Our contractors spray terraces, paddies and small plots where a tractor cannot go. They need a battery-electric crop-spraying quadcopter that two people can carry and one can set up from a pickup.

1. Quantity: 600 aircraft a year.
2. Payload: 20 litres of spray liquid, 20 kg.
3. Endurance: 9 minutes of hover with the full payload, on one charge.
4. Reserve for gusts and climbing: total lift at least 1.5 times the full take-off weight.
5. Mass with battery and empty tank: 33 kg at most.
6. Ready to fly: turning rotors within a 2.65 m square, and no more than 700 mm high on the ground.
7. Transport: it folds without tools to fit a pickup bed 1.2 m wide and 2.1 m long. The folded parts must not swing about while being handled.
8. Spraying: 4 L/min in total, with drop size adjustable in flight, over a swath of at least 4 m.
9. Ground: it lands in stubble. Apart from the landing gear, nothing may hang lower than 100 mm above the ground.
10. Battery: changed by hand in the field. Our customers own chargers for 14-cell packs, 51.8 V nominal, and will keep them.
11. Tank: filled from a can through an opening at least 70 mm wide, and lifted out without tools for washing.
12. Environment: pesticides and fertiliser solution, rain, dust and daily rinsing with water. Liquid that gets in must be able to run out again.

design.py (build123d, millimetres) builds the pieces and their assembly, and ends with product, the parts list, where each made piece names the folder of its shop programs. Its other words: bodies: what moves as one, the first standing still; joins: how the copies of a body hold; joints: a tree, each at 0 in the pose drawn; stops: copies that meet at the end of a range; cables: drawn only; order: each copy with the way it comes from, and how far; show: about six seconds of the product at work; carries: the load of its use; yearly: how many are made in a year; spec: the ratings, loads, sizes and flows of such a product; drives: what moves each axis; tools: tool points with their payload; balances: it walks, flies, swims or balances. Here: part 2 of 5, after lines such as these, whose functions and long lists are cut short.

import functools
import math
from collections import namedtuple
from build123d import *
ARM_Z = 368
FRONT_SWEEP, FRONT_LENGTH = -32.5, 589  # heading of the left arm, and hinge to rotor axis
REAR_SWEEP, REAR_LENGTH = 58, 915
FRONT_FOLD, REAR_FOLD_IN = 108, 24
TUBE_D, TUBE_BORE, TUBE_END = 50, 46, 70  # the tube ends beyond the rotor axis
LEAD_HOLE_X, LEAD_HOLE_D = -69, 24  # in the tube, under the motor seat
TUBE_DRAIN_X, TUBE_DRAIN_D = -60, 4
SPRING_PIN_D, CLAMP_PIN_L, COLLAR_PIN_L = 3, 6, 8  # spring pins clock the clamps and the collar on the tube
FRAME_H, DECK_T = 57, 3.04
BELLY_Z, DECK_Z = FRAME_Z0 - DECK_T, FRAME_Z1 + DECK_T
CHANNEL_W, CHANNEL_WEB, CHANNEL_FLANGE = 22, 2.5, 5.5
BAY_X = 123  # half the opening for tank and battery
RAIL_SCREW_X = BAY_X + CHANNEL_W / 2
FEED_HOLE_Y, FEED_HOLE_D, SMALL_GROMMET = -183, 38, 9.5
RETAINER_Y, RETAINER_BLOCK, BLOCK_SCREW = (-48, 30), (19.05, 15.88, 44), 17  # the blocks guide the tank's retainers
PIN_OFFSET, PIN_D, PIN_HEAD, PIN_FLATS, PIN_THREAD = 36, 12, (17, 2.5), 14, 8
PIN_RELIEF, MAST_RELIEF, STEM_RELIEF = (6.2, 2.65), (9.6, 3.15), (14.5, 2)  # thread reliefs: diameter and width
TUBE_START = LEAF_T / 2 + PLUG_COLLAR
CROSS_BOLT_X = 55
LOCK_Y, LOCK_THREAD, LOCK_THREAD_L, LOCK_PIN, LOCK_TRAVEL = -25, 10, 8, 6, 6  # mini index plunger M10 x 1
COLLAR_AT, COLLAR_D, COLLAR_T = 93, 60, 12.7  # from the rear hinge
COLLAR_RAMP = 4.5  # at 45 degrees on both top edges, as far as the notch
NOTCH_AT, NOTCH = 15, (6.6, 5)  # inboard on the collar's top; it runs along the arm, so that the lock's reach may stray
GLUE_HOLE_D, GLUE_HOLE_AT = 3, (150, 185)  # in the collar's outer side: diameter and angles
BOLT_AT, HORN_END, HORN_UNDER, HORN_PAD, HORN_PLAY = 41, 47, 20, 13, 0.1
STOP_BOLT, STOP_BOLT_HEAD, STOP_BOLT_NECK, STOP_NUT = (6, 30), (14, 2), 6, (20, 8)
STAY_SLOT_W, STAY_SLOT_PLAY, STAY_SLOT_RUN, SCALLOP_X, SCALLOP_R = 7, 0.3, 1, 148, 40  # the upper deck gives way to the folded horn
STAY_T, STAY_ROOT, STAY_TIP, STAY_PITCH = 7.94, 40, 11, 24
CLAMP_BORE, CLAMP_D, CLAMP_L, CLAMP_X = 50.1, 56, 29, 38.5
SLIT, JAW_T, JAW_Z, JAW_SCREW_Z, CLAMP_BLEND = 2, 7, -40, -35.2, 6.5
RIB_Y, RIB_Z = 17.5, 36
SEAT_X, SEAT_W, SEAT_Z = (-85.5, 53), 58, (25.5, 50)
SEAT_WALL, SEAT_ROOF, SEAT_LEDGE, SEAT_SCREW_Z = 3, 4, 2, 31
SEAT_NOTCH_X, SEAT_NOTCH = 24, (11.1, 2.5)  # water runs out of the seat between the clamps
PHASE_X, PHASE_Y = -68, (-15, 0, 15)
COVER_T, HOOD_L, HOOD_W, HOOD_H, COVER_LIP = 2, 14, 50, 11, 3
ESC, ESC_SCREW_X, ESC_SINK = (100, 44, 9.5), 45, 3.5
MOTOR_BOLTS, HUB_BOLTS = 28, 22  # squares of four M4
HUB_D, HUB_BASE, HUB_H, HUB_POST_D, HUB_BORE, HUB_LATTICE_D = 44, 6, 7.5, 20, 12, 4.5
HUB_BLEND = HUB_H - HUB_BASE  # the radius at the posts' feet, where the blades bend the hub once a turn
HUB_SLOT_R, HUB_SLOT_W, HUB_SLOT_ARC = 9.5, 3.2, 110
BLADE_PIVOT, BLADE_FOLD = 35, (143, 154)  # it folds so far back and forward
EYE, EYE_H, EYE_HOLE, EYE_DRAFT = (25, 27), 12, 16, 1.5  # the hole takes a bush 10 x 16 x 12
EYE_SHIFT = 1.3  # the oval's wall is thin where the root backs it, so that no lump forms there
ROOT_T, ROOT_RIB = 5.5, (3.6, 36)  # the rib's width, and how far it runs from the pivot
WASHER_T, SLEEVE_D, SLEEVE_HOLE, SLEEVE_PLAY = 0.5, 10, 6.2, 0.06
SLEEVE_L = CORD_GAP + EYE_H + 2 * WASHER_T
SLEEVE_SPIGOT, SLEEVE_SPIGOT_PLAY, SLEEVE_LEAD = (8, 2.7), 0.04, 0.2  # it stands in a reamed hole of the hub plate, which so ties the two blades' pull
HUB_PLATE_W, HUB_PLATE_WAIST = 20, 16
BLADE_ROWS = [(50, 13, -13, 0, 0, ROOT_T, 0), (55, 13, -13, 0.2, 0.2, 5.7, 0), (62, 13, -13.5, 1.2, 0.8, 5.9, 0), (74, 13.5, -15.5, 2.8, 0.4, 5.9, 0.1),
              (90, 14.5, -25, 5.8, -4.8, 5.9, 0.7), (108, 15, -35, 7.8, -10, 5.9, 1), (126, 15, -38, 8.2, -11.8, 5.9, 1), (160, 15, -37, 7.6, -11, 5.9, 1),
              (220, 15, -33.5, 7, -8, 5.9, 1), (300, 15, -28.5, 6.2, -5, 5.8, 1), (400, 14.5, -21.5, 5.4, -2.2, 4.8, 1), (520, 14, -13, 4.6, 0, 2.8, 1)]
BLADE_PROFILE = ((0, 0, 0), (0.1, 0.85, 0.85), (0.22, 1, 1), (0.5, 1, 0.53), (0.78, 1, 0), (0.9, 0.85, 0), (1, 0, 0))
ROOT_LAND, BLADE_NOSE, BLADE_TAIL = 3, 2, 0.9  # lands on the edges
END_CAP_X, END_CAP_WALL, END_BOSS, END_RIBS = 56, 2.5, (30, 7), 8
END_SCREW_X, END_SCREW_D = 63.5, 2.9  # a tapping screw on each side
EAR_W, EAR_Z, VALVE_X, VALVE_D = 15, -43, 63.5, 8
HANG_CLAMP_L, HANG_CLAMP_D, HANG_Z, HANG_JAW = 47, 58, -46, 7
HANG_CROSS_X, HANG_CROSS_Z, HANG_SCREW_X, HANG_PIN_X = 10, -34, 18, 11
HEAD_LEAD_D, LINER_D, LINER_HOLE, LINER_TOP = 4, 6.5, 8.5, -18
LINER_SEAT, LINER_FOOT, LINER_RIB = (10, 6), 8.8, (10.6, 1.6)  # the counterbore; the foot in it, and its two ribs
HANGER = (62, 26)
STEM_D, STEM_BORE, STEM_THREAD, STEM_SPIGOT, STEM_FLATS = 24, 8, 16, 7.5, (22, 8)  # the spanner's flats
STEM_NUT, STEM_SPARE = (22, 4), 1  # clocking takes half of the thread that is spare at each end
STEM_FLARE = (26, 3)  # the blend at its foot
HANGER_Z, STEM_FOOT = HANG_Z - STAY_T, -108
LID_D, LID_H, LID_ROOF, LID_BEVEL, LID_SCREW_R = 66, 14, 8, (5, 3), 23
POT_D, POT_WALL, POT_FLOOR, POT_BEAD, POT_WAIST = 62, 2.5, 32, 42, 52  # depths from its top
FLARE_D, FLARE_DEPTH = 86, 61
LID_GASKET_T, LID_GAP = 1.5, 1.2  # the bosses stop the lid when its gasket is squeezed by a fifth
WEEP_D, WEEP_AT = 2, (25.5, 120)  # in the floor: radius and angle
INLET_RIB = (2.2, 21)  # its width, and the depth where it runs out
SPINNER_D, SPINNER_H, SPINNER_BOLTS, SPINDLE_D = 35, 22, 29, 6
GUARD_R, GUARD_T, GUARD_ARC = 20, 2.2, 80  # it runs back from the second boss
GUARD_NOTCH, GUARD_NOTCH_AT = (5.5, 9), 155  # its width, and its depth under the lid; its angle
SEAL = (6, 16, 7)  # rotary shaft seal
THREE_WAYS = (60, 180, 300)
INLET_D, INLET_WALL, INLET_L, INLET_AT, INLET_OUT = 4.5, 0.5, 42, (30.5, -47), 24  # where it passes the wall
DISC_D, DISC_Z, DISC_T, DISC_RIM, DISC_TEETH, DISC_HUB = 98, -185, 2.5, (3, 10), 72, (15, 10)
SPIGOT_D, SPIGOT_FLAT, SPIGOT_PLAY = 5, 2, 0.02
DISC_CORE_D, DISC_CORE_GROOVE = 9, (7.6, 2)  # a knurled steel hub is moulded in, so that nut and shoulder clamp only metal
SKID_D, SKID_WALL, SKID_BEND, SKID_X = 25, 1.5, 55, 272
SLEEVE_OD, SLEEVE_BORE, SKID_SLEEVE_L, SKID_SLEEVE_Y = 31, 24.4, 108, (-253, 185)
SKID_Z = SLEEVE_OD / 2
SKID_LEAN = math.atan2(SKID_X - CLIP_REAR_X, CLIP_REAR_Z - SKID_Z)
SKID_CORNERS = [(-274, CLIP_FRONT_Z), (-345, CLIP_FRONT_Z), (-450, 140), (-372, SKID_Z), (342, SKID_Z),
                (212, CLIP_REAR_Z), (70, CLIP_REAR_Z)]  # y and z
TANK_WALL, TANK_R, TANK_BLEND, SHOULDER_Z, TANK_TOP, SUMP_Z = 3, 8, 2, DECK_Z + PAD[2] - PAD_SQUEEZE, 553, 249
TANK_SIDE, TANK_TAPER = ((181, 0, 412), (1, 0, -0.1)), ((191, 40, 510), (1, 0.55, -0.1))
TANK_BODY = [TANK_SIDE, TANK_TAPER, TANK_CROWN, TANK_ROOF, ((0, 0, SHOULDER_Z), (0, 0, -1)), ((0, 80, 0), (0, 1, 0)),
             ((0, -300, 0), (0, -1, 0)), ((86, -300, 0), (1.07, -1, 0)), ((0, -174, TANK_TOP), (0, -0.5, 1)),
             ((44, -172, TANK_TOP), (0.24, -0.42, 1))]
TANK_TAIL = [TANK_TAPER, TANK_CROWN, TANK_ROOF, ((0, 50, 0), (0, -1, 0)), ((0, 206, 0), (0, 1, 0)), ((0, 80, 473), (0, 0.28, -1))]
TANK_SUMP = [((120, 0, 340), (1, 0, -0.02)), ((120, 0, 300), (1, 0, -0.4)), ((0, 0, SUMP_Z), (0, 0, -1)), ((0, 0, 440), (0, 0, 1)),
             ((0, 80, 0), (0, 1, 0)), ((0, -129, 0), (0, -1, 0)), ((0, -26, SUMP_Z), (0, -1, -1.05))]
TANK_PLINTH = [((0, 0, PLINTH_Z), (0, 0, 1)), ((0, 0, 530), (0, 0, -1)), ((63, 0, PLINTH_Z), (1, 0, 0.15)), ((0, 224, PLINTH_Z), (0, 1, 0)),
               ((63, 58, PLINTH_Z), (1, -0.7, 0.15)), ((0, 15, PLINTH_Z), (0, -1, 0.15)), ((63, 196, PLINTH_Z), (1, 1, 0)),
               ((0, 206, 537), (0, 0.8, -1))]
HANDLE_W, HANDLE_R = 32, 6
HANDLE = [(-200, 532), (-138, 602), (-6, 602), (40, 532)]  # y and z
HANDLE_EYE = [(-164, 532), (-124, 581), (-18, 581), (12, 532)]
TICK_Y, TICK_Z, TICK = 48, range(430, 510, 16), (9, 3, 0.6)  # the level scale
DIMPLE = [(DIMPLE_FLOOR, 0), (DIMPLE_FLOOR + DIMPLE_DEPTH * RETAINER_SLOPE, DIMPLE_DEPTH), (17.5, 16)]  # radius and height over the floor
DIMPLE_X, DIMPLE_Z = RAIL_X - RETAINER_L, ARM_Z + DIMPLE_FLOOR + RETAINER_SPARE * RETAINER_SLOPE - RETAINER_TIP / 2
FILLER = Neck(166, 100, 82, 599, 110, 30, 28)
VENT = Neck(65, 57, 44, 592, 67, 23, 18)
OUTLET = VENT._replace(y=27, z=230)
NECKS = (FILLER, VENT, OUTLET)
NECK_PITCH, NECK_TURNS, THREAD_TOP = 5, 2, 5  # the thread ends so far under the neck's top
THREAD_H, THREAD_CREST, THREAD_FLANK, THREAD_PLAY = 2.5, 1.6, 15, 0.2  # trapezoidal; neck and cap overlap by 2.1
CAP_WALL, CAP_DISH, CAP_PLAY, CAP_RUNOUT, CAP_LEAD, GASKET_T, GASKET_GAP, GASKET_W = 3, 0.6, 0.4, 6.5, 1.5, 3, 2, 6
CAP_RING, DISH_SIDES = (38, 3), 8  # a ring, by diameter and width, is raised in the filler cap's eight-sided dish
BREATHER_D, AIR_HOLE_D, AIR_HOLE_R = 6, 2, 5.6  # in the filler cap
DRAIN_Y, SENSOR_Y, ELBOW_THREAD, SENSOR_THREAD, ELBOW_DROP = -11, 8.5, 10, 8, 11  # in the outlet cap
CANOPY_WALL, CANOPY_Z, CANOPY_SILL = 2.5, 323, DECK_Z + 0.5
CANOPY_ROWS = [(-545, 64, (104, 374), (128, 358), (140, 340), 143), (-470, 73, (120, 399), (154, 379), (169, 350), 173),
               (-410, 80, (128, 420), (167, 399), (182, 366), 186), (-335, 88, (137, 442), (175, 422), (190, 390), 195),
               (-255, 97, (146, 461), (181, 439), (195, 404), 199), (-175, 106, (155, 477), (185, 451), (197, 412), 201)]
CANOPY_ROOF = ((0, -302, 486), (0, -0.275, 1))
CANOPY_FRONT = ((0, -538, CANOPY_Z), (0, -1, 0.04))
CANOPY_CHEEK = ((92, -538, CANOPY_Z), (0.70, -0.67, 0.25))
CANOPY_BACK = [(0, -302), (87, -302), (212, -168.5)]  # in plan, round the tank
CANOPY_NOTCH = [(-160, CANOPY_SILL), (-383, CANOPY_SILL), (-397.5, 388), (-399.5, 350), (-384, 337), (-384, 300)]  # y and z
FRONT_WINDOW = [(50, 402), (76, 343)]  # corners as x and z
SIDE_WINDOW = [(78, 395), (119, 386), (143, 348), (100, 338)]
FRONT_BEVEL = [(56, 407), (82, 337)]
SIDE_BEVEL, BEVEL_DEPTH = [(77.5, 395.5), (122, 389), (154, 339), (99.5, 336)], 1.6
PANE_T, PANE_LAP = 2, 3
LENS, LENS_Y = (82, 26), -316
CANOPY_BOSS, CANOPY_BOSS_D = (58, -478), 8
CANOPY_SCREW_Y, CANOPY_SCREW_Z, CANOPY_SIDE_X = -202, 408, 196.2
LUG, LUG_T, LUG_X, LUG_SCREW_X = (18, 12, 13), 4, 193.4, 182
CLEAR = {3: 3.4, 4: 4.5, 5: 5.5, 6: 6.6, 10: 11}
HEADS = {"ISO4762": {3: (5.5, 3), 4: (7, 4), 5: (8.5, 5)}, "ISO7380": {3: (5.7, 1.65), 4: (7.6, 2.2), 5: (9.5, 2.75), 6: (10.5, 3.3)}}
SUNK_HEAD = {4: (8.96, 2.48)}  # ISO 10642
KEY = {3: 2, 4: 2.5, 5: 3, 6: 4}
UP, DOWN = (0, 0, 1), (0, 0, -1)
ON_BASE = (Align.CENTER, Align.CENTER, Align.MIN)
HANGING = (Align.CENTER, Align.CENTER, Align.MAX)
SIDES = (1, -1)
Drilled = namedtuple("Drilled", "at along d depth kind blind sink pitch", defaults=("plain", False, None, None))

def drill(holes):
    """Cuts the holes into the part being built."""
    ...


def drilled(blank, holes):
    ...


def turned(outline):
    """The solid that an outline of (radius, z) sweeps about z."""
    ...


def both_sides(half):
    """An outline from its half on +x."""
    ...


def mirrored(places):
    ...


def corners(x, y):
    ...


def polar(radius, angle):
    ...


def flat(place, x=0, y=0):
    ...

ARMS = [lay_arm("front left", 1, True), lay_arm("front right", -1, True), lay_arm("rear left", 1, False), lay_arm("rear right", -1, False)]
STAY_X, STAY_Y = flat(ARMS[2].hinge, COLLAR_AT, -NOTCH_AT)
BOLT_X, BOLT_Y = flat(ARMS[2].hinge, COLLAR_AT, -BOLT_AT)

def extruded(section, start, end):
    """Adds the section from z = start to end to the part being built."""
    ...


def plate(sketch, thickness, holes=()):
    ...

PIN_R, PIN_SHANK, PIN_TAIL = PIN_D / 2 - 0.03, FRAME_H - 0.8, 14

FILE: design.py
PIN_OUTLINE = [(0, PIN_HEAD[1]), (PIN_HEAD[0] / 2 - 0.5, PIN_HEAD[1]), (PIN_HEAD[0] / 2, PIN_HEAD[1] - 0.5), (PIN_HEAD[0] / 2, 0), (PIN_R, 0),
               (PIN_R, 0.5 - PIN_SHANK), (PIN_R - 0.5, -PIN_SHANK), (PIN_RELIEF[0] / 2, -PIN_SHANK), (PIN_RELIEF[0] / 2, -PIN_SHANK - PIN_RELIEF[1]),
               (PIN_THREAD / 2, -PIN_SHANK - PIN_RELIEF[1]), (PIN_THREAD / 2, 0.9 - PIN_SHANK - PIN_TAIL), (PIN_THREAD / 2 - 0.9, -PIN_SHANK - PIN_TAIL), (0, -PIN_SHANK - PIN_TAIL)]


def make_hinge_pin():
    with BuildPart() as pin:
        add(turned(PIN_OUTLINE))
        with Locations(*mirrored([(PIN_FLATS, 0)])):
            Box(PIN_FLATS, PIN_HEAD[0], PIN_HEAD[1], align=ON_BASE, mode=Mode.SUBTRACT)
    return pin.part


HORN_TOP = DECK_Z - ARM_Z - HORN_PLAY


def collar_section(stock=0):
    """The blank has stock on its pad, and no notch."""
    top, pad = COLLAR_D / 2, HORN_END - HORN_PAD
    with BuildSketch() as section:
        Circle(top)
        Polygon((0, HORN_UNDER), (HORN_END, HORN_UNDER), (HORN_END, HORN_TOP + stock), (pad, HORN_TOP + stock), (pad, top), (0, top), align=None)
        fillet(section.vertices().sort_by_distance((top - 8, HORN_UNDER, 0))[0], 3)
        if not stock:
            with Locations((NOTCH_AT, top)):
                Rectangle(NOTCH[0], 2 * NOTCH[1], mode=Mode.SUBTRACT)
        Circle(TUBE_D / 2 + 0.15, mode=Mode.SUBTRACT)
    return section.sketch


COLLAR_HOLES = [Drilled((*polar(COLLAR_D / 2, angle), COLLAR_T / 2), (*polar(-1, angle), 0), d, 7) for d, angle in ((SPRING_PIN_D, -90), *((GLUE_HOLE_D, angle) for angle in GLUE_HOLE_AT))]
HORN_HOLE = Drilled((BOLT_AT, HORN_TOP, COLLAR_T / 2), (0, -1, 0), STOP_BOLT[0] + 0.2, HORN_TOP - HORN_UNDER + 1)


def make_arm_collar():
    """As the arm swings out, a ramp lifts the lock's pin, which drops into the notch as the stop is reached. The right collar is the left one turned round."""
    top = COLLAR_D / 2
    with BuildPart() as collar:
        add(plate(collar_section(), COLLAR_T, [*COLLAR_HOLES, HORN_HOLE]))
        with BuildSketch(Plane.YZ.offset(NOTCH_AT)):
            for face, inward in ((0, COLLAR_RAMP), (COLLAR_T, -COLLAR_RAMP)):
                Polygon((top - COLLAR_RAMP, face), (top, face), (top, face + inward), align=None)
        extrude(amount=NOTCH_AT + top, dir=(-1, 0, 0), mode=Mode.SUBTRACT)
    return collar.part


def stay_slot():
    """About the hinge's pin, the stop bolt on +x: a sector that is square to the bolt's neck at its outer end."""
    reach = math.hypot(COLLAR_AT, PIN_OFFSET + BOLT_AT)
    with BuildSketch() as slot:
        Circle(reach + STAY_SLOT_W / 2)
        Circle(reach - STAY_SLOT_W / 2, mode=Mode.SUBTRACT)
        for turn, beyond, side in ((0, STAY_SLOT_PLAY, -1), (REAR_FOLD_IN, STAY_SLOT_RUN, 1)):
            with Locations(Rot(0, 0, turn) * Pos(0, side * (STOP_BOLT[0] / 2 + beyond))):
                Rectangle(4 * reach, 2 * reach, align=(Align.CENTER, Align.MAX if side > 0 else Align.MIN), mode=Mode.INTERSECT)
        fillet(slot.vertices(), 0.4)
    return slot.sketch


def bolt_place(arm, z):
    """The stop bolt, its x pointing away from the hinge's pin."""
    pin, bolt = Vector(flat(arm.hinge, 0, PIN_OFFSET)), Vector(flat(arm.hinge, COLLAR_AT, -BOLT_AT))
    return Plane((bolt.X, bolt.Y, z), x_dir=bolt - pin, z_dir=UP).location


def stay_sketch():
    """The lock on the origin, the rail toward -x. The right one is the left one turned over."""
    root, bolt = BAY_X + 1 - STAY_X, (BOLT_X - STAY_X, BOLT_Y - STAY_Y)
    pin_x, pin_y = flat(ARMS[2].hinge, 0, PIN_OFFSET)
    with BuildSketch() as sketch:
        Polygon((root, -STAY_ROOT / 2), (root + CHANNEL_W, -STAY_ROOT / 2), (STAY_TIP, -STAY_TIP), (STAY_TIP, STAY_TIP / 2), (bolt[0] + STAY_TIP / 2, bolt[1] + STAY_TIP),
                (root, STAY_ROOT / 2), align=None)
        fillet(sketch.vertices().group_by(Axis.X)[0], 4)
        fillet(sketch.vertices().filter_by(lambda v: v.X > bolt[0]), STAY_TIP - 2)
        add(stay_slot().moved(Pos(pin_x - STAY_X, pin_y - STAY_Y) * Rot(0, 0, math.degrees(math.atan2(BOLT_Y - pin_y, BOLT_X - pin_x)))), mode=Mode.SUBTRACT)
    return sketch.sketch


STAY_HOLES = [Drilled((0, 0, STAY_T), DOWN, LOCK_THREAD, STAY_T + 1, "tapped", pitch=1),
              *(Drilled((RAIL_SCREW_X - STAY_X, side * STAY_PITCH / 2, STAY_T), DOWN, CLEAR[5], STAY_T + 1) for side in SIDES)]


def make_stay():
    return plate(stay_sketch(), STAY_T, STAY_HOLES)


def arm_tube(length, *more):
    """x from the hinge. All holes are drilled in one jig; the valve's slot is open to the end. More are further holes underneath."""
    under = [(CROSS_BOLT_X, CLEAR[4]), (length + TUBE_DRAIN_X, TUBE_DRAIN_D), (length, LINER_HOLE), *more]
    on_top = [(LEAD_HOLE_X, LEAD_HOLE_D), (CLAMP_X, SPRING_PIN_D), (-CLAMP_X, SPRING_PIN_D)]
    across = [(HANG_PIN_X, SPRING_PIN_D), (-HANG_PIN_X, SPRING_PIN_D), (END_SCREW_X, 2.3)]
    with BuildPart() as tube:
        with BuildSketch(Plane.YZ.offset(TUBE_START)):
            Circle(TUBE_D / 2)
            Circle(TUBE_BORE / 2, mode=Mode.SUBTRACT)
        extrude(amount=length + TUBE_END - TUBE_START)
        with BuildSketch():
            with Locations((length + TUBE_END, 0)):
                SlotCenterToCenter(2 * (TUBE_END - VALVE_X), VALVE_D + 0.5)
        extrude(amount=-TUBE_D, mode=Mode.SUBTRACT)
        drill([Drilled((x, 0, -TUBE_D / 2), UP, d, 8) for x, d in under])
        drill([Drilled((length + x, 0, TUBE_D / 2), DOWN, d, 8) for x, d in on_top])
        drill([Drilled((length + x, TUBE_D / 2, 0), (0, -1, 0), d, TUBE_D + 1) for x, d in across])
    return tube.part


def make_front_tube():
    return arm_tube(FRONT_LENGTH)


def make_rear_tube():
    return arm_tube(REAR_LENGTH, (COLLAR_AT, SPRING_PIN_D))


# ======== Motor end: the profiles have x across the arm and y upright, and run along the arm
ALONG_ARM = Plane.YZ.location
SEAT_INSIDE = SEAT_W / 2 - SEAT_WALL


def motor_clamp_section():
    with BuildSketch() as section:
        Circle(CLAMP_D / 2)
        for side in SIDES:
            Polygon((side * RIB_Y, RIB_Z), (side * RIB_Y, 8), (side * (SEAT_INSIDE - 0.05), 8), (side * (SEAT_INSIDE - 0.05), RIB_Z), align=None)
        with Locations((0, JAW_Z)):
            RectangleRounded(2 * JAW_T + SLIT, 20, 1, align=(Align.CENTER, Align.MIN))
        fillet([v for v in section.vertices() if abs(math.hypot(v.X, v.Y) - CLAMP_D / 2) < 0.01 and abs(v.Y) > 1], CLAMP_BLEND)
        Circle(CLAMP_BORE / 2, mode=Mode.SUBTRACT)
    return section.sketch


JAW_X = JAW_T + SLIT / 2
MOTOR_CLAMP_HOLES = [Drilled((JAW_X, JAW_SCREW_Z, 0), (-1, 0, 0), CLEAR[4], JAW_T + 0.1), Drilled((-JAW_X, JAW_SCREW_Z, 0), (1, 0, 0), 4, JAW_T + 0.1, "tapped"),
                     Drilled((0, CLAMP_D / 2, 0), (0, -1, 0), SPRING_PIN_D, 5),
                     *(Drilled((side * (SEAT_INSIDE - 0.05), SEAT_SCREW_Z, 0), (-side, 0, 0), 4, SEAT_INSIDE - RIB_Y + 1, "tapped") for side in SIDES)]


def make_motor_clamp():
    with BuildPart() as clamp:
        extruded(motor_clamp_section(), -CLAMP_L / 2, CLAMP_L / 2)
        Box(SLIT, -JAW_Z, CLAMP_L, align=(Align.CENTER, Align.MAX, Align.CENTER), mode=Mode.SUBTRACT)
        drill(MOTOR_CLAMP_HOLES)
    return clamp.part


HANG_FACE = HANG_JAW + SLIT + 5


def hanger_clamp_section():
    with BuildSketch() as section:
        Circle(HANG_CLAMP_D / 2)
        with Locations((-HANG_JAW, HANG_Z)):
            RectangleRounded(2 * HANG_JAW, 26, 1, align=(Align.MIN, Align.MIN))
        with Locations((0, JAW_Z)):
            RectangleRounded(HANG_FACE, 20, 1, align=(Align.MIN, Align.MIN))
        Circle(CLAMP_BORE / 2, mode=Mode.SUBTRACT)
    return section.sketch


HANGER_CLAMP_HOLES = [Drilled((0, HANG_Z, 0), (0, 1, 0), LINER_HOLE, -HANG_Z - TUBE_BORE / 2), *(hole for side in SIDES for hole in (
    Drilled((HANG_FACE, HANG_CROSS_Z, side * HANG_CROSS_X), (-1, 0, 0), CLEAR[4], HANG_FACE - HANG_JAW - SLIT + 0.1),
    Drilled((-HANG_JAW, HANG_CROSS_Z, side * HANG_CROSS_X), (1, 0, 0), 4, 2 * HANG_JAW + 0.1, "tapped"),
    Drilled((0, HANG_Z, side * HANG_SCREW_X), (0, 1, 0), 4, 10, "tapped", True),
    *(Drilled((way * HANG_CLAMP_D / 2, 0, side * HANG_PIN_X), (-way, 0, 0), SPRING_PIN_D, 6) for way in SIDES)))]


def make_hanger_clamp():
    with BuildPart() as clamp:
        extruded(hanger_clamp_section(), -HANG_CLAMP_L / 2, HANG_CLAMP_L / 2)
        with Locations((HANG_JAW, 0, 0)):
            Box(SLIT, -HANG_Z, HANG_CLAMP_L, align=(Align.MIN, Align.MAX, Align.CENTER), mode=Mode.SUBTRACT)
        drill(HANGER_CLAMP_HOLES)
    return clamp.part


def seat_section():
    ceiling, ledge = SEAT_Z[1] - SEAT_ROOF, SEAT_INSIDE - SEAT_LEDGE
    with BuildSketch() as section:
        with Locations((0, SEAT_Z[0])):
            Rectangle(SEAT_W, SEAT_Z[1] - SEAT_Z[0], align=(Align.CENTER, Align.MIN))
        fillet(section.vertices().group_by(Axis.Y)[-1], 2)
        Polygon(*both_sides([(SEAT_INSIDE, 0), (SEAT_INSIDE, RIB_Z), (ledge, RIB_Z), (ledge, ceiling)]), align=None, mode=Mode.SUBTRACT)
    return section.sketch


MOTOR_SCREWS = corners(MOTOR_BOLTS / 2, MOTOR_BOLTS / 2)
SEAT_HOLES = [*(Drilled((x, SEAT_Z[1] - SEAT_ROOF, z), (0, 1, 0), CLEAR[4], SEAT_ROOF + 1, sink=SUNK_HEAD[4][0]) for x, z in MOTOR_SCREWS),
              *(Drilled((x, SEAT_Z[1], PHASE_X), (0, -1, 0), SMALL_GROMMET, SEAT_ROOF + 1) for x in PHASE_Y),
              *(Drilled((0, SEAT_Z[1], side * ESC_SCREW_X), (0, -1, 0), 3, SEAT_ROOF + 0.5, "tapped") for side in SIDES),
              *(Drilled((x, SEAT_SCREW_Z, z), (-math.copysign(1, x), 0, 0), CLEAR[4], SEAT_WALL + 0.1) for x, z in corners(SEAT_W / 2, CLAMP_X))]


def make_motor_seat():
    with BuildPart() as seat:
        extruded(seat_section(), *SEAT_X)
        with Locations(*((0, SEAT_Z[0], side * SEAT_NOTCH_X) for side in SIDES)):
            Box(SEAT_W, 2 * SEAT_NOTCH[1], SEAT_NOTCH[0], mode=Mode.SUBTRACT)
        drill(SEAT_HOLES)
    return seat.part


def seat_cover():
    """An end plate of the seat: its inner face on z = 0, with a lip that locates under the roof."""
    with BuildPart() as cover:
        with BuildSketch():
            with Locations((0, SEAT_Z[0])):
                RectangleRounded(SEAT_W, SEAT_Z[1] - SEAT_Z[0], 2, align=(Align.CENTER, Align.MIN))
        extrude(amount=-COVER_T)
        with BuildSketch():
            with Locations((0, SEAT_Z[1] - SEAT_ROOF - 0.1)):
                Rectangle(2 * (SEAT_INSIDE - SEAT_LEDGE - 0.1), COVER_T, align=(Align.CENTER, Align.MAX))
        extrude(amount=COVER_LIP - 0.5)
    return cover.part


def make_lead_cover():
    with BuildPart() as cover:
        add(seat_cover())
        with BuildSketch():
            with Locations((0, SEAT_Z[1] - 5)):
                RectangleRounded(HOOD_W, HOOD_H + 5, 2, align=(Align.CENTER, Align.MIN))
        extrude(amount=-COVER_T)
        with BuildSketch():
            with Locations((0, SEAT_Z[1] - 5)):
                RectangleRounded(HOOD_W, HOOD_H + 5, 2, align=(Align.CENTER, Align.MIN))
                Rectangle(HOOD_W - 2 * COVER_T, HOOD_H + 5 - COVER_T, align=(Align.CENTER, Align.MIN), mode=Mode.SUBTRACT)
                Rectangle(SEAT_W, 5.1, align=(Align.CENTER, Align.MIN), mode=Mode.SUBTRACT)
        extrude(amount=HOOD_L, taper=1)
    return cover.part


def make_seat_end():
    return seat_cover()


# The end cap runs along z from its mouth, its ear toward -y
END_CAP_R, END_CAP_L = TUBE_D / 2 + 0.1, TUBE_END - END_CAP_X + 2
END_CAP_ROOM = [(0, 0), (END_CAP_R + 0.15, 0), (END_CAP_R, END_CAP_L - 2), (TUBE_BORE / 2, END_CAP_L - 2), (TUBE_BORE / 2 - 1, END_CAP_L),
                (END_BOSS[0] / 2 - END_CAP_WALL, END_CAP_L + 2), (END_BOSS[0] / 2 - END_CAP_WALL - 0.3, END_CAP_L + END_BOSS[1] - 2), (0, END_CAP_L + END_BOSS[1] - 2)]
EAR_HOLE = Drilled((0, EAR_Z, VALVE_X - END_CAP_X), (0, 1, 0), VALVE_D, -EAR_Z - TUBE_BORE / 2, "tapped", pitch=1)
EAR_CORE = EAR_HOLE._replace(d=6.8, kind="plain")
END_SCREW_R = END_CAP_R + END_CAP_WALL
END_CAP_HOLES = [EAR_HOLE, *(Drilled((side * END_SCREW_R, 0, END_SCREW_X - END_CAP_X), (-side, 0, 0), 3.2, 4) for side in SIDES)]


def end_cap_moulding():
    outside, top = END_CAP_R + END_CAP_WALL, END_CAP_L + END_CAP_WALL + END_BOSS[1]
    with BuildPart() as cap:
        add(turned([(0, 0), (outside + 0.15, 0), (outside - 0.15, END_CAP_L), (outside - 2.5, END_CAP_L + END_CAP_WALL), (END_BOSS[0] / 2, END_CAP_L + END_CAP_WALL + 2),
                    (END_BOSS[0] / 2 - 0.3, top), (END_BOSS[0] / 2 - 3, top), (END_BOSS[0] / 2 - 4.5, top - 2), (0, top - 2)]))
        with BuildSketch(Plane.XY.offset(END_CAP_L + 1)):  # a rim and ribs leave pockets round the boss
            Circle(outside - 2.6)
            Circle(outside - 4.6, mode=Mode.SUBTRACT)
            with PolarLocations(END_BOSS[0] / 2 - 1, END_RIBS, start_angle=180 / END_RIBS):
                Rectangle(outside - 3 - END_BOSS[0] / 2, 2, align=(Align.MIN, Align.CENTER))
        extrude(amount=END_CAP_WALL + 1.5, taper=2)
        with BuildSketch():
            with Locations((0, EAR_Z)):
                RectangleRounded(EAR_W, 20, 3, align=(Align.CENTER, Align.MIN))
        extrude(amount=2 * (VALVE_X - END_CAP_X), taper=1)
        add(turned(END_CAP_ROOM), mode=Mode.SUBTRACT)
        drill([EAR_CORE])
    return cap.part


def make_end_cap():
    return drilled(end_cap_moulding(), END_CAP_HOLES)


HUB_SCREWS = corners(HUB_BOLTS / 2, HUB_BOLTS / 2)
BLADE_PIVOTS = mirrored([(BLADE_PIVOT, 0)])
HUB_LATTICE = [(0, 15.5), (0, -15.5), (15.5, 0), (-15.5, 0)]
HUB_HOLES = [Drilled((0, 0, HUB_BASE), DOWN, HUB_BORE, HUB_BASE + 1, "reamed"), *(Drilled((x, y, HUB_BASE), DOWN, CLEAR[4], HUB_BASE + 1) for x, y in HUB_SCREWS),
             *(Drilled((x, y, HUB_BASE), DOWN, HUB_LATTICE_D, HUB_BASE + 1) for x, y in HUB_LATTICE), *(Drilled((x, y, HUB_H), DOWN, 6, HUB_H + 1, "tapped") for x, y in BLADE_PIVOTS)]


def hub_outline():
    with BuildSketch() as outline:
        Circle(HUB_D / 2)
        SlotCenterToCenter(2 * BLADE_PIVOT, HUB_POST_D)
        fillet(outline.vertices().filter_by(lambda v: abs(v.X) < HUB_D / 2 - 1 and abs(v.Y) > 1), 7)
    return outline.sketch


HUB_SLOTS = [[polar(HUB_SLOT_R, middle + side * HUB_SLOT_ARC / 2) for side in (-1, 0, 1)] for middle in (90, 270)]


def hub_post():
    """A post with its blend all round; the hub's outline trims it."""
    foot = HUB_POST_D / 2 + HUB_BLEND
    with BuildPart() as post:
        with BuildSketch(Plane.XZ):
            Rectangle(foot, HUB_H, align=Align.MIN)
            with Locations((foot, HUB_H)):
                Circle(HUB_BLEND, mode=Mode.SUBTRACT)
        revolve(axis=Axis.Z)
    return post.part


def make_rotor_hub():
    with BuildPart() as hub:
        extruded(hub_outline(), 0, HUB_BASE)
        with BuildSketch():
            for points in HUB_SLOTS:
                SlotArc(Edge.make_three_point_arc(*points), HUB_SLOT_W)
        extrude(amount=HUB_BASE, dir=UP, mode=Mode.SUBTRACT)
        with Locations(*BLADE_PIVOTS):
            add(hub_post())
        extrude(hub_outline(), amount=HUB_H, dir=UP, mode=Mode.INTERSECT)
        drill(HUB_HOLES)
    return hub.part


def hub_plate_sketch():
    """Waisted on each side of its middle, with a forked window toward each bolt."""
    half, waist = HUB_PLATE_W / 2, HUB_PLATE_WAIST / 2
    with BuildSketch() as sketch:
        Polygon(*both_sides([(0, -half - 1), (9, -waist), (22, -half), (BLADE_PIVOT, -half), (BLADE_PIVOT, half), (22, half), (9, waist), (0, half + 1)]), align=None)
        fillet(sketch.vertices().filter_by(lambda v: abs(v.X) < BLADE_PIVOT - 1), 8)
        with Locations(*BLADE_PIVOTS):
            Circle(half)
        Circle(3, mode=Mode.SUBTRACT)
        with BuildSketch(mode=Mode.SUBTRACT) as windows:
            for side in SIDES:
                Polygon(*((side * x, side * y) for x, y in ((7, 0), (9, -4), (26, -6.5), (21, 0), (26, 6.5), (9, 4))), align=None)
            fillet(windows.vertices(), 1.2)
    return sketch.sketch


HUB_PLATE_HOLES = [Drilled((x, y, DECK_T), DOWN, SLEEVE_SPIGOT[0], DECK_T + 1, "reamed") for x, y in BLADE_PIVOTS]


def make_hub_plate():
    return plate(hub_plate_sketch(), DECK_T, HUB_PLATE_HOLES)


SLEEVE_R, SLEEVE_SPIGOT_R, SLEEVE_TIP = (SLEEVE_D - SLEEVE_PLAY) / 2, (SLEEVE_SPIGOT[0] - SLEEVE_SPIGOT_PLAY) / 2, SLEEVE_L + SLEEVE_SPIGOT[1]
SLEEVE_TOP = [(SLEEVE_SPIGOT_R - SLEEVE_LEAD, SLEEVE_TIP), (SLEEVE_SPIGOT_R, SLEEVE_TIP - SLEEVE_LEAD), (SLEEVE_SPIGOT_R, SLEEVE_L), (SLEEVE_R, SLEEVE_L)]


def make_blade_sleeve():
    return turned([(SLEEVE_HOLE / 2, 0), (SLEEVE_HOLE / 2, SLEEVE_TIP), *SLEEVE_TOP, (SLEEVE_R, 0)])


# ======== Atomiser
def hanger_sketch():
    with BuildSketch() as sketch:
        RectangleRounded(*HANGER, 4)
    return sketch.sketch


HANGER_HOLES = [Drilled((0, 0, STAY_T), DOWN, STEM_THREAD, STAY_T + 1, "tapped", pitch=1),
                *(Drilled((side * HANG_SCREW_X, 0, STAY_T), DOWN, CLEAR[4], STAY_T + 1) for side in SIDES)]


def make_hanger():
    return plate(hanger_sketch(), STAY_T, HANGER_HOLES)


# The stem stands on its lower shoulder
STEM_L, STEM_TIP = HANGER_Z - STEM_NUT[1] - STEM_SPARE - STEM_FOOT, HANG_Z - STEM_SPARE - STEM_FOOT
STEM_SPIGOTS = ((0, -STEM_SPIGOT, -1), (STEM_L, STEM_TIP, 1))  # shoulder, tip, and the way that it points
STEM_BODY = [(STEM_D / 2, STEM_L), (STEM_D / 2, STEM_FLARE[1]), (STEM_FLARE[0] / 2, 0.5), (STEM_FLARE[0] / 2, 0)]

STEM_SEAT = [(LINER_SEAT[0] / 2 + 0.8, STEM_TIP), (LINER_SEAT[0] / 2, STEM_TIP - 0.8), (LINER_SEAT[0] / 2, STEM_TIP - LINER_SEAT[1]), (STEM_BORE / 2, STEM_TIP - LINER_SEAT[1])]


def stem_spigot(shoulder, tip, way):
    r, neck, relief = STEM_THREAD / 2, STEM_RELIEF[0] / 2, shoulder + way * STEM_RELIEF[1]
    return [(r - 0.7, tip), (r, tip - way * 0.7), (r, relief), (neck, relief), (neck, shoulder)]


def make_stem():
    lower, upper = (stem_spigot(*spigot) for spigot in STEM_SPIGOTS)
    with BuildPart() as stem:
        add(turned([(STEM_BORE / 2, -STEM_SPIGOT), *lower, *reversed(STEM_BODY), *reversed(upper), *STEM_SEAT]))
        with Locations(*((x, y, STEM_L) for x, y in mirrored([(STEM_FLATS[0], 0)]))):
            Box(STEM_FLATS[0], STEM_D, STEM_FLATS[1], align=HANGING, mode=Mode.SUBTRACT)
    return stem.part


# The lid and the housing hang from z = 0
LID_OUTLINE = [(STEM_THREAD / 2, 0), (LID_D / 2 - LID_BEVEL[0], 0), (LID_D / 2, -LID_BEVEL[1]), (LID_D / 2, -LID_H), (POT_D / 2 + 0.2, -LID_H),
               (POT_D / 2 + 0.2, -LID_ROOF), (STEM_THREAD / 2, -LID_ROOF)]
LID_SCREWS = [polar(LID_SCREW_R, angle) for angle in THREE_WAYS]
LID_SINK, LID_SINK_D, LID_SCREW_HOLE, LID_SCREW_DEPTH = 2.5, 6, 3.2, 14
LID_HOLES = [hole for x, y in LID_SCREWS for hole in (Drilled((x, y, 0), DOWN, LID_SINK_D, LID_SINK, "flat", True), Drilled((x, y, 0), DOWN, LID_SCREW_HOLE, LID_ROOF + 1))]


def make_atomiser_lid():
    with BuildPart() as lid:
        add(turned(LID_OUTLINE))
        drill(LID_HOLES)
    return lid.part


POT_R, POT_UNDER = POT_D / 2, POT_FLOOR + POT_WALL
POT_SKIRT = [(FLARE_D / 2 - 2.8, -FLARE_DEPTH), (POT_R - POT_WALL + 1.4, -POT_WAIST), (POT_R - POT_WALL, -POT_UNDER)]  # its inside
SPINNER_SCREWS = [polar(SPINNER_BOLTS / 2, angle) for angle in THREE_WAYS]
INLET_WAY = Vector(-1, 0, -1).normalized()
INLET_TIP = Vector(INLET_AT[0], 0, INLET_AT[1]) - INLET_WAY * INLET_OUT
INLET_HOLE = Drilled(tuple(INLET_TIP + INLET_WAY * (INLET_OUT - 7)), tuple(INLET_WAY), INLET_D + 0.1, 16)
SEAL_DEPTH = POT_FLOOR + SEAL[2] + 0.2  # the motor's foot shuts the seal in its pocket


def housing_moulding():
    waist, inside = POT_R + 1, POT_R - POT_WALL
    with BuildPart() as pot:
        add(turned([(inside, -LID_GAP), (POT_R - 0.2, -LID_GAP), (POT_R + 0.3, -POT_BEAD), (waist + 0.4, -POT_BEAD - 1), (waist + 0.6, -POT_WAIST + 1),
                    (FLARE_D / 2, -FLARE_DEPTH + 1), (FLARE_D / 2, -FLARE_DEPTH), *POT_SKIRT,
                    (SEAL[1] / 2 + POT_WALL, -POT_UNDER), (SEAL[1] / 2 + POT_WALL - 0.2, -SEAL_DEPTH - 2), (SPINDLE_D / 2 + 1, -SEAL_DEPTH - 2),
                    (SPINDLE_D / 2 + 1, -SEAL_DEPTH), (SEAL[1] / 2, -SEAL_DEPTH), (SEAL[1] / 2, -POT_FLOOR - 0.5), (SEAL[1] / 2 + 0.5, -POT_FLOOR), (inside - 0.5, -POT_FLOOR)]))
        with BuildSketch(Plane.XY.offset(-POT_FLOOR)):
            with PolarLocations(LID_SCREW_R, 3, start_angle=THREE_WAYS[0]):
                Rectangle(inside - LID_SCREW_R + 1, 2.2, align=(Align.MIN, Align.CENTER))
            SlotArc(Edge.make_three_point_arc(*(polar(GUARD_R, THREE_WAYS[1] - k * GUARD_ARC / 2) for k in range(3))), GUARD_T)
        extrude(amount=POT_FLOOR - LID_GAP, taper=0.6)
        with BuildSketch(Plane.YZ.rotated((0, 0, GUARD_NOTCH_AT)).offset(GUARD_R)) as notch:
            Trapezoid(*GUARD_NOTCH, 88, rotation=180, align=(Align.CENTER, Align.MIN))
            fillet(notch.vertices().group_by(Axis.Y)[0], HEAD_LEAD_D / 2)
        extrude(amount=GUARD_T, both=True, mode=Mode.SUBTRACT)
        with BuildSketch(Plane.XY.offset(-POT_BEAD - 1)):
            with Locations((POT_R, 0)):
                Rectangle(2.6, INLET_RIB[0])
        with BuildSketch(Plane.XY.offset(-INLET_RIB[1])):
            with Locations((POT_R - 0.6, 0)):
                Rectangle(1.4, INLET_RIB[0] - 1)
        loft()
        with Locations(*((x, y, -POT_FLOOR) for x, y in LID_SCREWS)):
            Cone(3.6, 3.2, POT_FLOOR, align=ON_BASE)
        with Locations(*LID_SCREWS):
            Cone(1.05, 1.25, LID_SCREW_DEPTH, align=HANGING, mode=Mode.SUBTRACT)
        with Locations(*((x, y, -POT_UNDER) for x, y in LID_SCREWS)):
            Cone(1.8, 1.4, POT_UNDER - LID_SCREW_DEPTH - POT_WALL, align=ON_BASE, mode=Mode.SUBTRACT)  # cores the boss out from below
        drill([Drilled((x, y, -POT_FLOOR), DOWN, CLEAR[3], POT_WALL + 0.1) for x, y in SPINNER_SCREWS])
        drill([Drilled((*polar(*WEEP_AT), -POT_FLOOR), DOWN, WEEP_D, POT_WALL + 0.1)])
    return pot.part


def make_atomiser_housing():
    return drilled(housing_moulding(), [INLET_HOLE])


def lid_gasket_sketch():
    with BuildSketch() as sketch:
        Circle(POT_R)
        Circle(LID_SCREW_R + 3.6, mode=Mode.SUBTRACT)
    return sketch.sketch


def make_lid_gasket():
    return plate(lid_gasket_sketch(), LID_GASKET_T)


def make_inlet_pipe():
    return ring(INLET_D, INLET_D - 2 * INLET_WALL, INLET_L)


def spigot_section(play=0):
    with BuildSketch() as section:
        Circle(SPIGOT_D / 2 + play)
        with Locations((SPIGOT_FLAT + play, 0)):
            Rectangle(SPIGOT_D, SPIGOT_D, align=(Align.MIN, Align.CENTER), mode=Mode.SUBTRACT)
    return section.sketch


def disc_core():
    """The hub before it is bored; its groove keys it endwise."""
    r, (neck, width), middle = DISC_CORE_D / 2, DISC_CORE_GROOVE, DISC_HUB[1] / 2
    groove = [(r, middle - width / 2), (neck / 2, middle - width / 2), (neck / 2, middle + width / 2), (r, middle + width / 2)]
    return turned([(0, 0), (r, 0), *groove, (r, DISC_HUB[1]), (0, DISC_HUB[1])])


def make_disc_hub():
    with BuildPart() as hub:
        add(disc_core())
        extrude(spigot_section(SPIGOT_PLAY), amount=DISC_HUB[1], dir=UP, mode=Mode.SUBTRACT)
    return hub.part


def make_spray_disc():
    rim = DISC_D / 2
    with BuildPart() as disc:
        add(turned([(0, 0), (rim, 0), (rim - 0.1, DISC_T + 1.5), (rim - DISC_RIM[0], DISC_T + 1.5), (rim - DISC_RIM[0] - 5, DISC_T), (DISC_HUB[0] / 2 + 1, DISC_T),
                    (DISC_HUB[0] / 2, DISC_T + 1), (DISC_HUB[0] / 2 - 0.2, DISC_HUB[1]), (0, DISC_HUB[1])]))
        with BuildSketch(Plane.XY.offset(DISC_T + 1.5)):
            with PolarLocations(rim - DISC_RIM[0] / 2 - 0.1, DISC_TEETH):
                Rectangle(DISC_RIM[0] - 0.4, 2.6)
        extrude(amount=DISC_RIM[1] - DISC_T - 1.5, taper=1.5)
        add(disc_core(), mode=Mode.SUBTRACT)
    return disc.part


def gasket_sketch(neck):
    with BuildSketch() as sketch:
        Circle(neck.d / 2)
        Circle(neck.d / 2 - GASKET_W, mode=Mode.SUBTRACT)
    return sketch.sketch


def make_filler_gasket():
    return plate(gasket_sketch(FILLER), GASKET_T)


def make_small_gasket():
    return plate(gasket_sketch(VENT), GASKET_T)


# ======== Tank
def facet(point, normal, inward=0, side=1):
    way = Vector(side * normal[0], *normal[1:]).normalized()
    return Plane(Vector(side * point[0], *point[1:]) - way * inward, z_dir=way)


def facet_core(facets):
    with BuildPart() as core:
        Box(800, 1400, 700, align=ON_BASE)
        for point, normal in facets:
            for side in SIDES if normal[0] else (1,):
                split(bisect_by=facet(point, normal, TANK_R, side), keep=Keep.BOTTOM)
    return core.part


def faceted(lobes, wall):
    """A symmetric body of convex lobes with rounded edges, less this wall all round."""
    with BuildPart() as body:
        for facets in lobes:
            add(facet_core(facets))
        offset(amount=TANK_R - wall, kind=Kind.ARC)
    return body.part


def tank_handle(wall):
    with BuildPart() as handle:
        with BuildSketch(Plane.YZ) as loop:
            Polygon(*HANDLE, *reversed(HANDLE_EYE), align=None)
            fillet(loop.vertices().group_by(Axis.Y)[-1], 14)
            fillet([v for v in loop.vertices() if abs(v.Y - HANDLE_EYE[1][1]) < 0.1], 6)
            if wall:
                offset(amount=-wall)
        extrude(amount=HANDLE_W / 2 - wall, both=True)
        fillet([e for e in handle.edges() if abs(e.bounding_box().size.X) < 0.1 and e.center().Z > HANDLE[0][1] + wall + 1], HANDLE_R - wall)
    return handle.part


def dimple(wall):
    with BuildPart() as cup:
        with BuildSketch(Plane.XZ):
            Polygon(*both_sides(DIMPLE), align=None)
            if wall:
                offset(amount=wall, kind=Kind.INTERSECTION)
            split(bisect_by=Plane.YZ)
        revolve(axis=Axis.Z)
    return cup.part


def hollow_edges(solid):
    sides = {}
    for face in solid.faces():
        for edge in face.edges():
            sides.setdefault(edge, []).append(face.normal_at(edge @ 0.5))
    hollow = [edge for edge, (a, *b) in sides.items() if b and a.get_angle(b[0]) > 1 and solid.is_inside(edge @ 0.5 + (a - b[0]).normalized() * 0.2)]
    return sorted(hollow, key=lambda edge: [round(v, 1) for v in edge @ 0.5])


def neck_place(neck):
    """The middle of a neck's mouth, z pointing out of the tank."""
    return Pos(0, neck.y, neck.z) * Rot(0 if neck.z > SUMP_Z else 180, 0, 0)


def thread_turns(neck, count, play=0):
    """So many turns of a neck's thread, under a mouth at z = 0; with play, the groove that runs on it."""
    root_r, crest_r, crest = neck.d / 2 - THREAD_H - 0.3, neck.d / 2 + 2 * play, THREAD_CREST / 2 + play / 2
    root = crest + (crest_r - root_r) * math.tan(math.radians(THREAD_FLANK))
    with BuildPart() as turn:
        with BuildLine() as path:
            Helix(NECK_PITCH, NECK_PITCH, root_r)
        with BuildSketch(Plane.XZ):
            Polygon((root_r, -root), (crest_r, -crest), (crest_r, crest), (root_r, root), align=None)
        sweep(path=path.line, is_frenet=True)
    return [turn.part.moved(Pos(0, 0, -THREAD_TOP - k * NECK_PITCH)) for k in range(1, count + 1)]


@functools.cache
def tank_body(wall=0):
    """The closed moulding's outside, or with a wall, its inside."""
    with BuildPart() as body:
        add(faceted((TANK_BODY, TANK_TAIL, TANK_SUMP), wall))
        add(faceted((TANK_PLINTH,), wall))
        add(tank_handle(wall))
        for x, y in mirrored([(DIMPLE_X, y) for y in RETAINER_Y]):
            add(dimple(wall).moved(Plane((x, y, DIMPLE_Z), z_dir=(x, 0, 0)).location), mode=Mode.SUBTRACT)
        fillet(hollow_edges(body.solid()), TANK_BLEND + wall)
        for neck in NECKS:
            r = neck.d / 2 - THREAD_H - wall
            add(turned([(0, -40), (r, -40), (r, -wall - 0.5), (r - 0.5, -wall), (0, -wall)]).moved(neck_place(neck)))
        if wall:
            fillet(hollow_edges(body.solid()), wall + 0.5)
        else:
            for neck in NECKS:
                for turn in thread_turns(neck, NECK_TURNS):
                    add(turn.moved(neck_place(neck)))
            tapers = [facet(*TANK_TAPER, side=side) for side in SIDES]
            with Locations(*(Plane(face.intersect(Axis((0, TICK_Y, z), (1, 0, 0))), x_dir=Vector(UP).cross(face.z_dir), z_dir=face.z_dir) for face in tapers for z in TICK_Z)):
                Box(TICK[0], TICK[1], 2 * TICK[2], mode=Mode.SUBTRACT)
    return body.part


def make_tank():
    with BuildPart() as tank:
        add(tank_body())
        add(tank_body(TANK_WALL), mode=Mode.SUBTRACT)
        for neck in NECKS:
            with Locations(neck_place(neck)):
                Cylinder(neck.mouth / 2, 4 * TANK_WALL, mode=Mode.SUBTRACT)
    return tank.part


def cap_core(neck):
    """The bore as moulded. The thread is too deep to strip off a core, and is cut afterwards"""
    r, depth = neck.d / 2 - THREAD_H + CAP_PLAY - 0.1, neck.cap_h - CAP_WALL
    return turned([(0, 0), (r, 0), (r - 0.3, depth), (0, depth)])


def cap_blank(neck):
    """A ribbed cap, its rim on z = 0."""
    wall_r = neck.d / 2 + CAP_WALL - 0.5
    with BuildPart() as cap:
        Cone(wall_r + 0.15, wall_r - 0.15, neck.cap_h, align=ON_BASE)
        fillet(cap.edges().group_by(Axis.Z)[-1], 1.5)
        with BuildSketch():
            with PolarLocations(neck.cap_d / 2 - 1.8, neck.ribs):
                Rectangle(3.6, 4.2)
        extrude(amount=neck.cap_h - 2, taper=1)
        add(cap_core(neck), mode=Mode.SUBTRACT)
        with BuildSketch(Plane.XY.offset(neck.cap_h)):
            if neck == FILLER:
                RegularPolygon(neck.d * 0.39, DISH_SIDES, rotation=180 / DISH_SIDES)
            else:
                Circle(neck.d * 0.39)
        extrude(amount=-CAP_DISH, mode=Mode.SUBTRACT)
    return cap.part


def cap_bore(neck):
    """As bored: a lead-in, the thread's crests, and its run-out, which also keeps the gasket."""
    r, groove_r, depth = neck.d / 2 - THREAD_H + CAP_PLAY, neck.d / 2 + 2 * THREAD_PLAY + 0.1, neck.cap_h - CAP_WALL
    return [(groove_r, 0), (r, CAP_LEAD), (r, depth - CAP_RUNOUT - CAP_LEAD), (groove_r, depth - CAP_RUNOUT), (groove_r, depth)]


def threaded_cap(blank, neck):
    depth = neck.cap_h - CAP_WALL
    with BuildPart() as cap:
        add(blank)
        add(turned([(0, 0), *cap_bore(neck), (0, depth)]), mode=Mode.SUBTRACT)
        for turn in thread_turns(neck, math.ceil((depth - THREAD_TOP) / NECK_PITCH) + 1, THREAD_PLAY):
            add(turn.moved(Pos(0, 0, depth - GASKET_GAP + NECK_PITCH / 2) * Rot(0, 0, 180)), mode=Mode.SUBTRACT)
    return cap.part


def filler_cap_blank():
    with BuildPart() as cap:
        add(cap_blank(FILLER))
        add(ring(CAP_RING[0], CAP_RING[0] - 2 * CAP_RING[1], CAP_DISH).moved(Pos(0, 0, FILLER.cap_h - CAP_DISH)))
        Cylinder(BREATHER_D / 2, FILLER.cap_h, align=ON_BASE, mode=Mode.SUBTRACT)
        with PolarLocations(AIR_HOLE_R, 4):
            Cylinder(AIR_HOLE_D / 2, FILLER.cap_h, align=ON_BASE, mode=Mode.SUBTRACT)  # air comes in here, past the breather's skirt
    return cap.part


def make_filler_cap():
    return threaded_cap(filler_cap_blank(), FILLER)


def make_small_cap():
    return threaded_cap(cap_blank(VENT), VENT)


OUTLET_CAP_HOLES = [Drilled((0, -y, OUTLET.cap_h - CAP_DISH), DOWN, d + 0.2, CAP_WALL) for y, d in ((DRAIN_Y, ELBOW_THREAD), (SENSOR_Y, SENSOR_THREAD))]


def make_outlet_cap():
    return drilled(threaded_cap(cap_blank(OUTLET), OUTLET), OUTLET_CAP_HOLES)


# ======== Canopy
def roof_z(y):
    (_, y0, z0), (_, ny, _) = CANOPY_ROOF
    return z0 - ny * (y - y0)


def canopy_section(row, wall):
    y, crease, valley, shoulder, side, skirt = row
    ridge, valley = Vector(crease, roof_z(y)), Vector(valley)
    line = [ridge + (ridge - valley) * 0.3, valley, Vector(shoulder), Vector(side), Vector(skirt, CANOPY_Z - 12)]
    inward = [Vector(d.Y, -d.X).normalized() for d in (line[min(k + 1, 4)] - line[max(k - 1, 0)] for k in range(5))]
    left = [Vector(p.X + n.X * wall, y, p.Y + n.Y * wall) for p, n in zip(line, inward)]
    right = [Vector(-p.X, y, p.Z) for p in left]
    return Wire([Edge.make_line(right[0], left[0]), Edge.make_line(*left[:2]), Edge.make_spline(left[1:]), Edge.make_line(left[-1], right[-1]),
                 Edge.make_spline(right[:0:-1]), Edge.make_line(right[1], right[0])])


@functools.cache
def canopy_body(wall=0):
    """The canopy's outside, or with a wall, the room under it."""
    with BuildPart() as body:
        add(Solid.make_loft([canopy_section(row, wall * 1.05) for row in CANOPY_ROWS]))
        for plane in (facet(*CANOPY_ROOF, wall), facet(*CANOPY_FRONT, wall), facet(*CANOPY_CHEEK, wall), facet(*CANOPY_CHEEK, wall, -1)):
            split(bisect_by=plane, keep=Keep.BOTTOM)
        split(bisect_by=Plane.XY.offset(CANOPY_Z - (1 if wall else 0)), keep=Keep.TOP)
    return body.part


@functools.cache
def canopy_trim():
    """What is left open for the tank, the frame's sides and the front arms."""
    with BuildPart() as trim:
        with BuildSketch(Plane.XY.offset(CANOPY_NOTCH[-1][1])):
            Polygon(*both_sides([*CANOPY_BACK, (CANOPY_BACK[-1][0], CANOPY_NOTCH[0][0])]), align=None)
        extrude(amount=260, dir=UP)
        with BuildSketch(Plane.YZ):
            Polygon(*CANOPY_NOTCH, (CANOPY_NOTCH[0][0], CANOPY_NOTCH[-1][1]), align=None)
        extrude(amount=CANOPY_BACK[-1][0], both=True)
    return trim.part


WINDOWS, BEVELS = ([both_sides(front), side, [(-x, z) for x, z in reversed(side)]] for front, side in ((FRONT_WINDOW, SIDE_WINDOW), (FRONT_BEVEL, SIDE_BEVEL)))
WINDOW_FACETS = [(*CANOPY_FRONT, CANOPY_WALL), (*CANOPY_CHEEK, CANOPY_WALL), (*CANOPY_CHEEK, CANOPY_WALL, -1)]


def pane_plane(k):
    """The canopy's inner face behind window k, its x level."""
    face = facet(*WINDOW_FACETS[k])
    return Plane(face.origin, x_dir=Vector(UP).cross(face.z_dir), z_dir=face.z_dir)


def pane_outline(k):
    plane = pane_plane(k)
    local = [plane.to_local_coords(plane.intersect(Axis((x, 0, z), (0, 1, 0)))) for x, z in WINDOWS[k]]
    return [(p.X, p.Y) for p in local]


@functools.cache
def window_cores():
    """The three window openings, drawn forward out of the nose."""
    with BuildPart() as cores:
        for k, window in enumerate(WINDOWS):
            with BuildSketch(Plane.XZ.offset(440)):
                Polygon(*window, align=None)
            prism = extrude(amount=160, dir=(0, -1, 0), mode=Mode.PRIVATE)
            add(prism.split(pane_plane(k), keep=Keep.TOP))
        for k, bevel in enumerate(BEVELS):
            rims = ((WINDOWS[k], CANOPY_WALL - BEVEL_DEPTH), (bevel, CANOPY_WALL), (bevel, 100))
            add(Solid.make_loft([Wire.make_polygon([pane_plane(k).offset(lift).intersect(Axis((x, 0, z), (0, 1, 0))) for x, z in rim]) for rim, lift in rims], ruled=True))
    return cores.part


@functools.cache
def canopy_bosses():
    x, y = CANOPY_BOSS
    height = roof_z(y) - DECK_Z
    with BuildPart() as bosses:
        with Locations(*((a, b, DECK_Z) for a, b in mirrored([CANOPY_BOSS]))):
            Cone(CANOPY_BOSS_D / 2 - 0.5, CANOPY_BOSS_D / 2, height + 2, align=ON_BASE)
            Cone(1.5, 1.2, height - 5, align=ON_BASE, mode=Mode.SUBTRACT)
        split(bisect_by=facet(*CANOPY_ROOF, 1), keep=Keep.BOTTOM)
        with Locations(*((a, b, CANOPY_SILL) for a, b in mirrored([(LUG_X + 1.1, CANOPY_SCREW_Y)]))):
            Box(2.2, LUG[1] + 2, LUG[2] + 1, align=ON_BASE)  # pads on the lugs
    return bosses.part


LAMP_HOLE = (30, 10)  # under the lens
CANOPY_HOLES = [Drilled((side * CANOPY_SIDE_X, CANOPY_SCREW_Y, CANOPY_SCREW_Z), (-side, 0, 0), CLEAR[4], 5) for side in SIDES]


def lamp_core():
    with BuildPart() as core:
        with Locations((0, LENS_Y, roof_z(LENS_Y))):
            Box(*LAMP_HOLE, 16)
    return core.part


def canopy_moulding():
    with BuildPart() as canopy:
        add(canopy_body())
        add(canopy_body(CANOPY_WALL), mode=Mode.SUBTRACT)
        for opening in (canopy_trim(), window_cores(), lamp_core()):
            add(opening, mode=Mode.SUBTRACT)
        add(canopy_bosses())
        with Locations(*((x, y, CANOPY_SCREW_Z - 4.5) for x, y in mirrored([(CANOPY_SIDE_X + 2, CANOPY_SCREW_Y)]))):
            Box(4, 9, 20, align=ON_BASE, mode=Mode.SUBTRACT)  # seats of the screws' heads
    return canopy.part


def make_canopy():
    return drilled(canopy_moulding(), CANOPY_HOLES)


def pane_sketch(k):
    with BuildSketch() as outline:
        Polygon(*pane_outline(k), align=None)
        offset(amount=PANE_LAP)
    return outline.sketch


def make_front_window():
    return plate(pane_sketch(0), PANE_T)


def make_side_window():
    return plate(pane_sketch(1), PANE_T)


def lens_sketch():
    with BuildSketch() as outline:
        Polygon(*both_sides([(LENS[0] / 2 - 8, -LENS[1] / 2), (LENS[0] / 2, -LENS[1] / 2 + 9), (LENS[0] / 2, LENS[1] / 2)]), align=None)
        fillet(outline.vertices(), 2)
    return outline.sketch


def make_status_lens():
    return plate(lens_sketch(), PANE_T)


# ======== Blades: x from the pivot to the tip, the leading edge toward +y on a blade that turns anticlockwise
def aerofoil(row, hand):
    radius, lead, trail, z_lead, z_trail, thick, formed = row

    def blend(slab, foil):
        return slab + (foil - slab) * formed

    def spot(t, rise):
        return Vector(radius - BLADE_PIVOT, hand * (lead + (trail - lead) * t), z_lead + (z_trail - z_lead) * t + rise)

    def skin(way, share):
        nose, tail = blend(ROOT_LAND, BLADE_NOSE), blend(ROOT_LAND, BLADE_TAIL)
        points = [spot(t, way * ((nose + (tail - nose) * t) / 2 + blend(0.5, share) * (thick - nose) * blend(*fullness))) for t, *fullness in BLADE_PROFILE]
        return Edge.make_spline(points[::way], parameters=[way * t for t, *_ in BLADE_PROFILE[::way]])

    back, face = skin(1, 0.7), skin(-1, 0.3)
    return Wire([back, Edge.make_line(back @ 1, face @ 0), face, Edge.make_line(face @ 1, back @ 0)])


def blade_rows():
    """The sections, with the corners of their table cut twice, so that the loft doesn't bulge between them."""
    rows = BLADE_ROWS
    for _ in range(2):
        cut = [tuple(a + (b - a) * share for a, b in zip(p, q)) for p, q in zip(rows, rows[1:]) for share in (0.25, 0.75)]
        rows = [rows[0], *cut[1:-1], rows[-1]]
    return rows


def blade_solid(hand):
    """A tall eye for the bush, and a flat root with a rib on top, whose section runs out into the aerofoil with no step."""
    taper = EYE_H / 2 * math.tan(math.radians(EYE_DRAFT))
    with BuildPart() as part:
        for z, less in ((-EYE_H / 2, taper), (0, 0), (EYE_H / 2, taper)):
            with BuildSketch(Plane((-EYE_SHIFT, 0, z), x_dir=(-1, 0, 0), z_dir=UP)):
                Ellipse(EYE[0] / 2 - less, EYE[1] / 2 - less)
        loft(ruled=True)
        extrude(Face(aerofoil(BLADE_ROWS[0], hand)), amount=BLADE_ROWS[0][0] - BLADE_PIVOT, dir=(-1, 0, 0))
        add(Solid.make_loft([aerofoil(row, hand) for row in blade_rows()]))
        for x, high in ((EYE_HOLE / 2 + 2, EYE_H / 2 - 0.5), (ROOT_RIB[1], ROOT_T / 2 - 0.3)):
            with BuildSketch(Plane.YZ.offset(x)):
                Trapezoid(ROOT_RIB[0], high, 90 - 4 * EYE_DRAFT, align=(Align.CENTER, Align.MIN))
        loft()
        Cylinder(EYE_HOLE / 2, EYE_H, mode=Mode.SUBTRACT)
    return part.part


def make_blade_ccw():
    return blade_solid(1)


def make_blade_cw():
    return blade_solid(-1)


# ======== Skids: bent flat, x along the aircraft and y up the lean
SKID_FLAT = [(y, (z - SKID_Z) / math.cos(SKID_LEAN)) for y, z in SKID_CORNERS]


def make_skid():
    with BuildPart() as skid:
        with BuildLine() as path:
            FilletPolyline(*SKID_FLAT, radius=SKID_BEND)
        with BuildSketch(Plane(SKID_FLAT[0], z_dir=(1, 0, 0))):
            Circle(SKID_D / 2)
            Circle(SKID_D / 2 - SKID_WALL, mode=Mode.SUBTRACT)
        sweep(path=path.line)
    return skid.part


def ring(outside, inside, length):
    with BuildPart() as part:
        Cylinder(outside / 2, length, align=ON_BASE)
        Cylinder(inside / 2, length, align=ON_BASE, mode=Mode.SUBTRACT)
    return part.part


def make_skid_sleeve():
    return ring(SLEEVE_OD, SLEEVE_BORE, SKID_SLEEVE_L)


# ======== Standard parts
@functools.cache
def screw(standard, d, length):
    with BuildPart() as part:
        if standard == "ISO10642":
            head, high = SUNK_HEAD[d]
            add(turned([(0, 0), (head / 2, 0), (d / 2, -high), (d / 2, -length), (0, -length)]))
            top = 0
        else:
            head, top = HEADS[standard][d]
            Cylinder(head / 2, top, align=ON_BASE)
            fillet(part.edges().group_by(Axis.Z)[-1], top * 0.8 if standard == "ISO7380" else 0.4)
            Cylinder(d / 2, length, align=HANGING)
        with BuildSketch(Plane.XY.offset(top)):
            RegularPolygon(KEY[d] / 2, 6, major_radius=False)
        extrude(amount=-0.4 * d, mode=Mode.SUBTRACT)
    return part.part


def tapping_screw(d, length):
    with BuildPart() as part:
        Cylinder(0.95 * d, 0.8 * d, align=ON_BASE)
        fillet(part.edges().group_by(Axis.Z)[-1], 0.4 * d)
        add(turned([(0, 0), (d / 2, 0), (d / 2, 0.8 * d - length), (0.3, -length), (0, -length)]))
    return part.part


def hexagon(flats, height, bore=0):
    with BuildPart() as part:
        with BuildSketch():
            RegularPolygon(flats / 2, 6, major_radius=False)
            if bore:
                Circle(bore / 2, mode=Mode.SUBTRACT)
        extrude(amount=height)
    return part.part
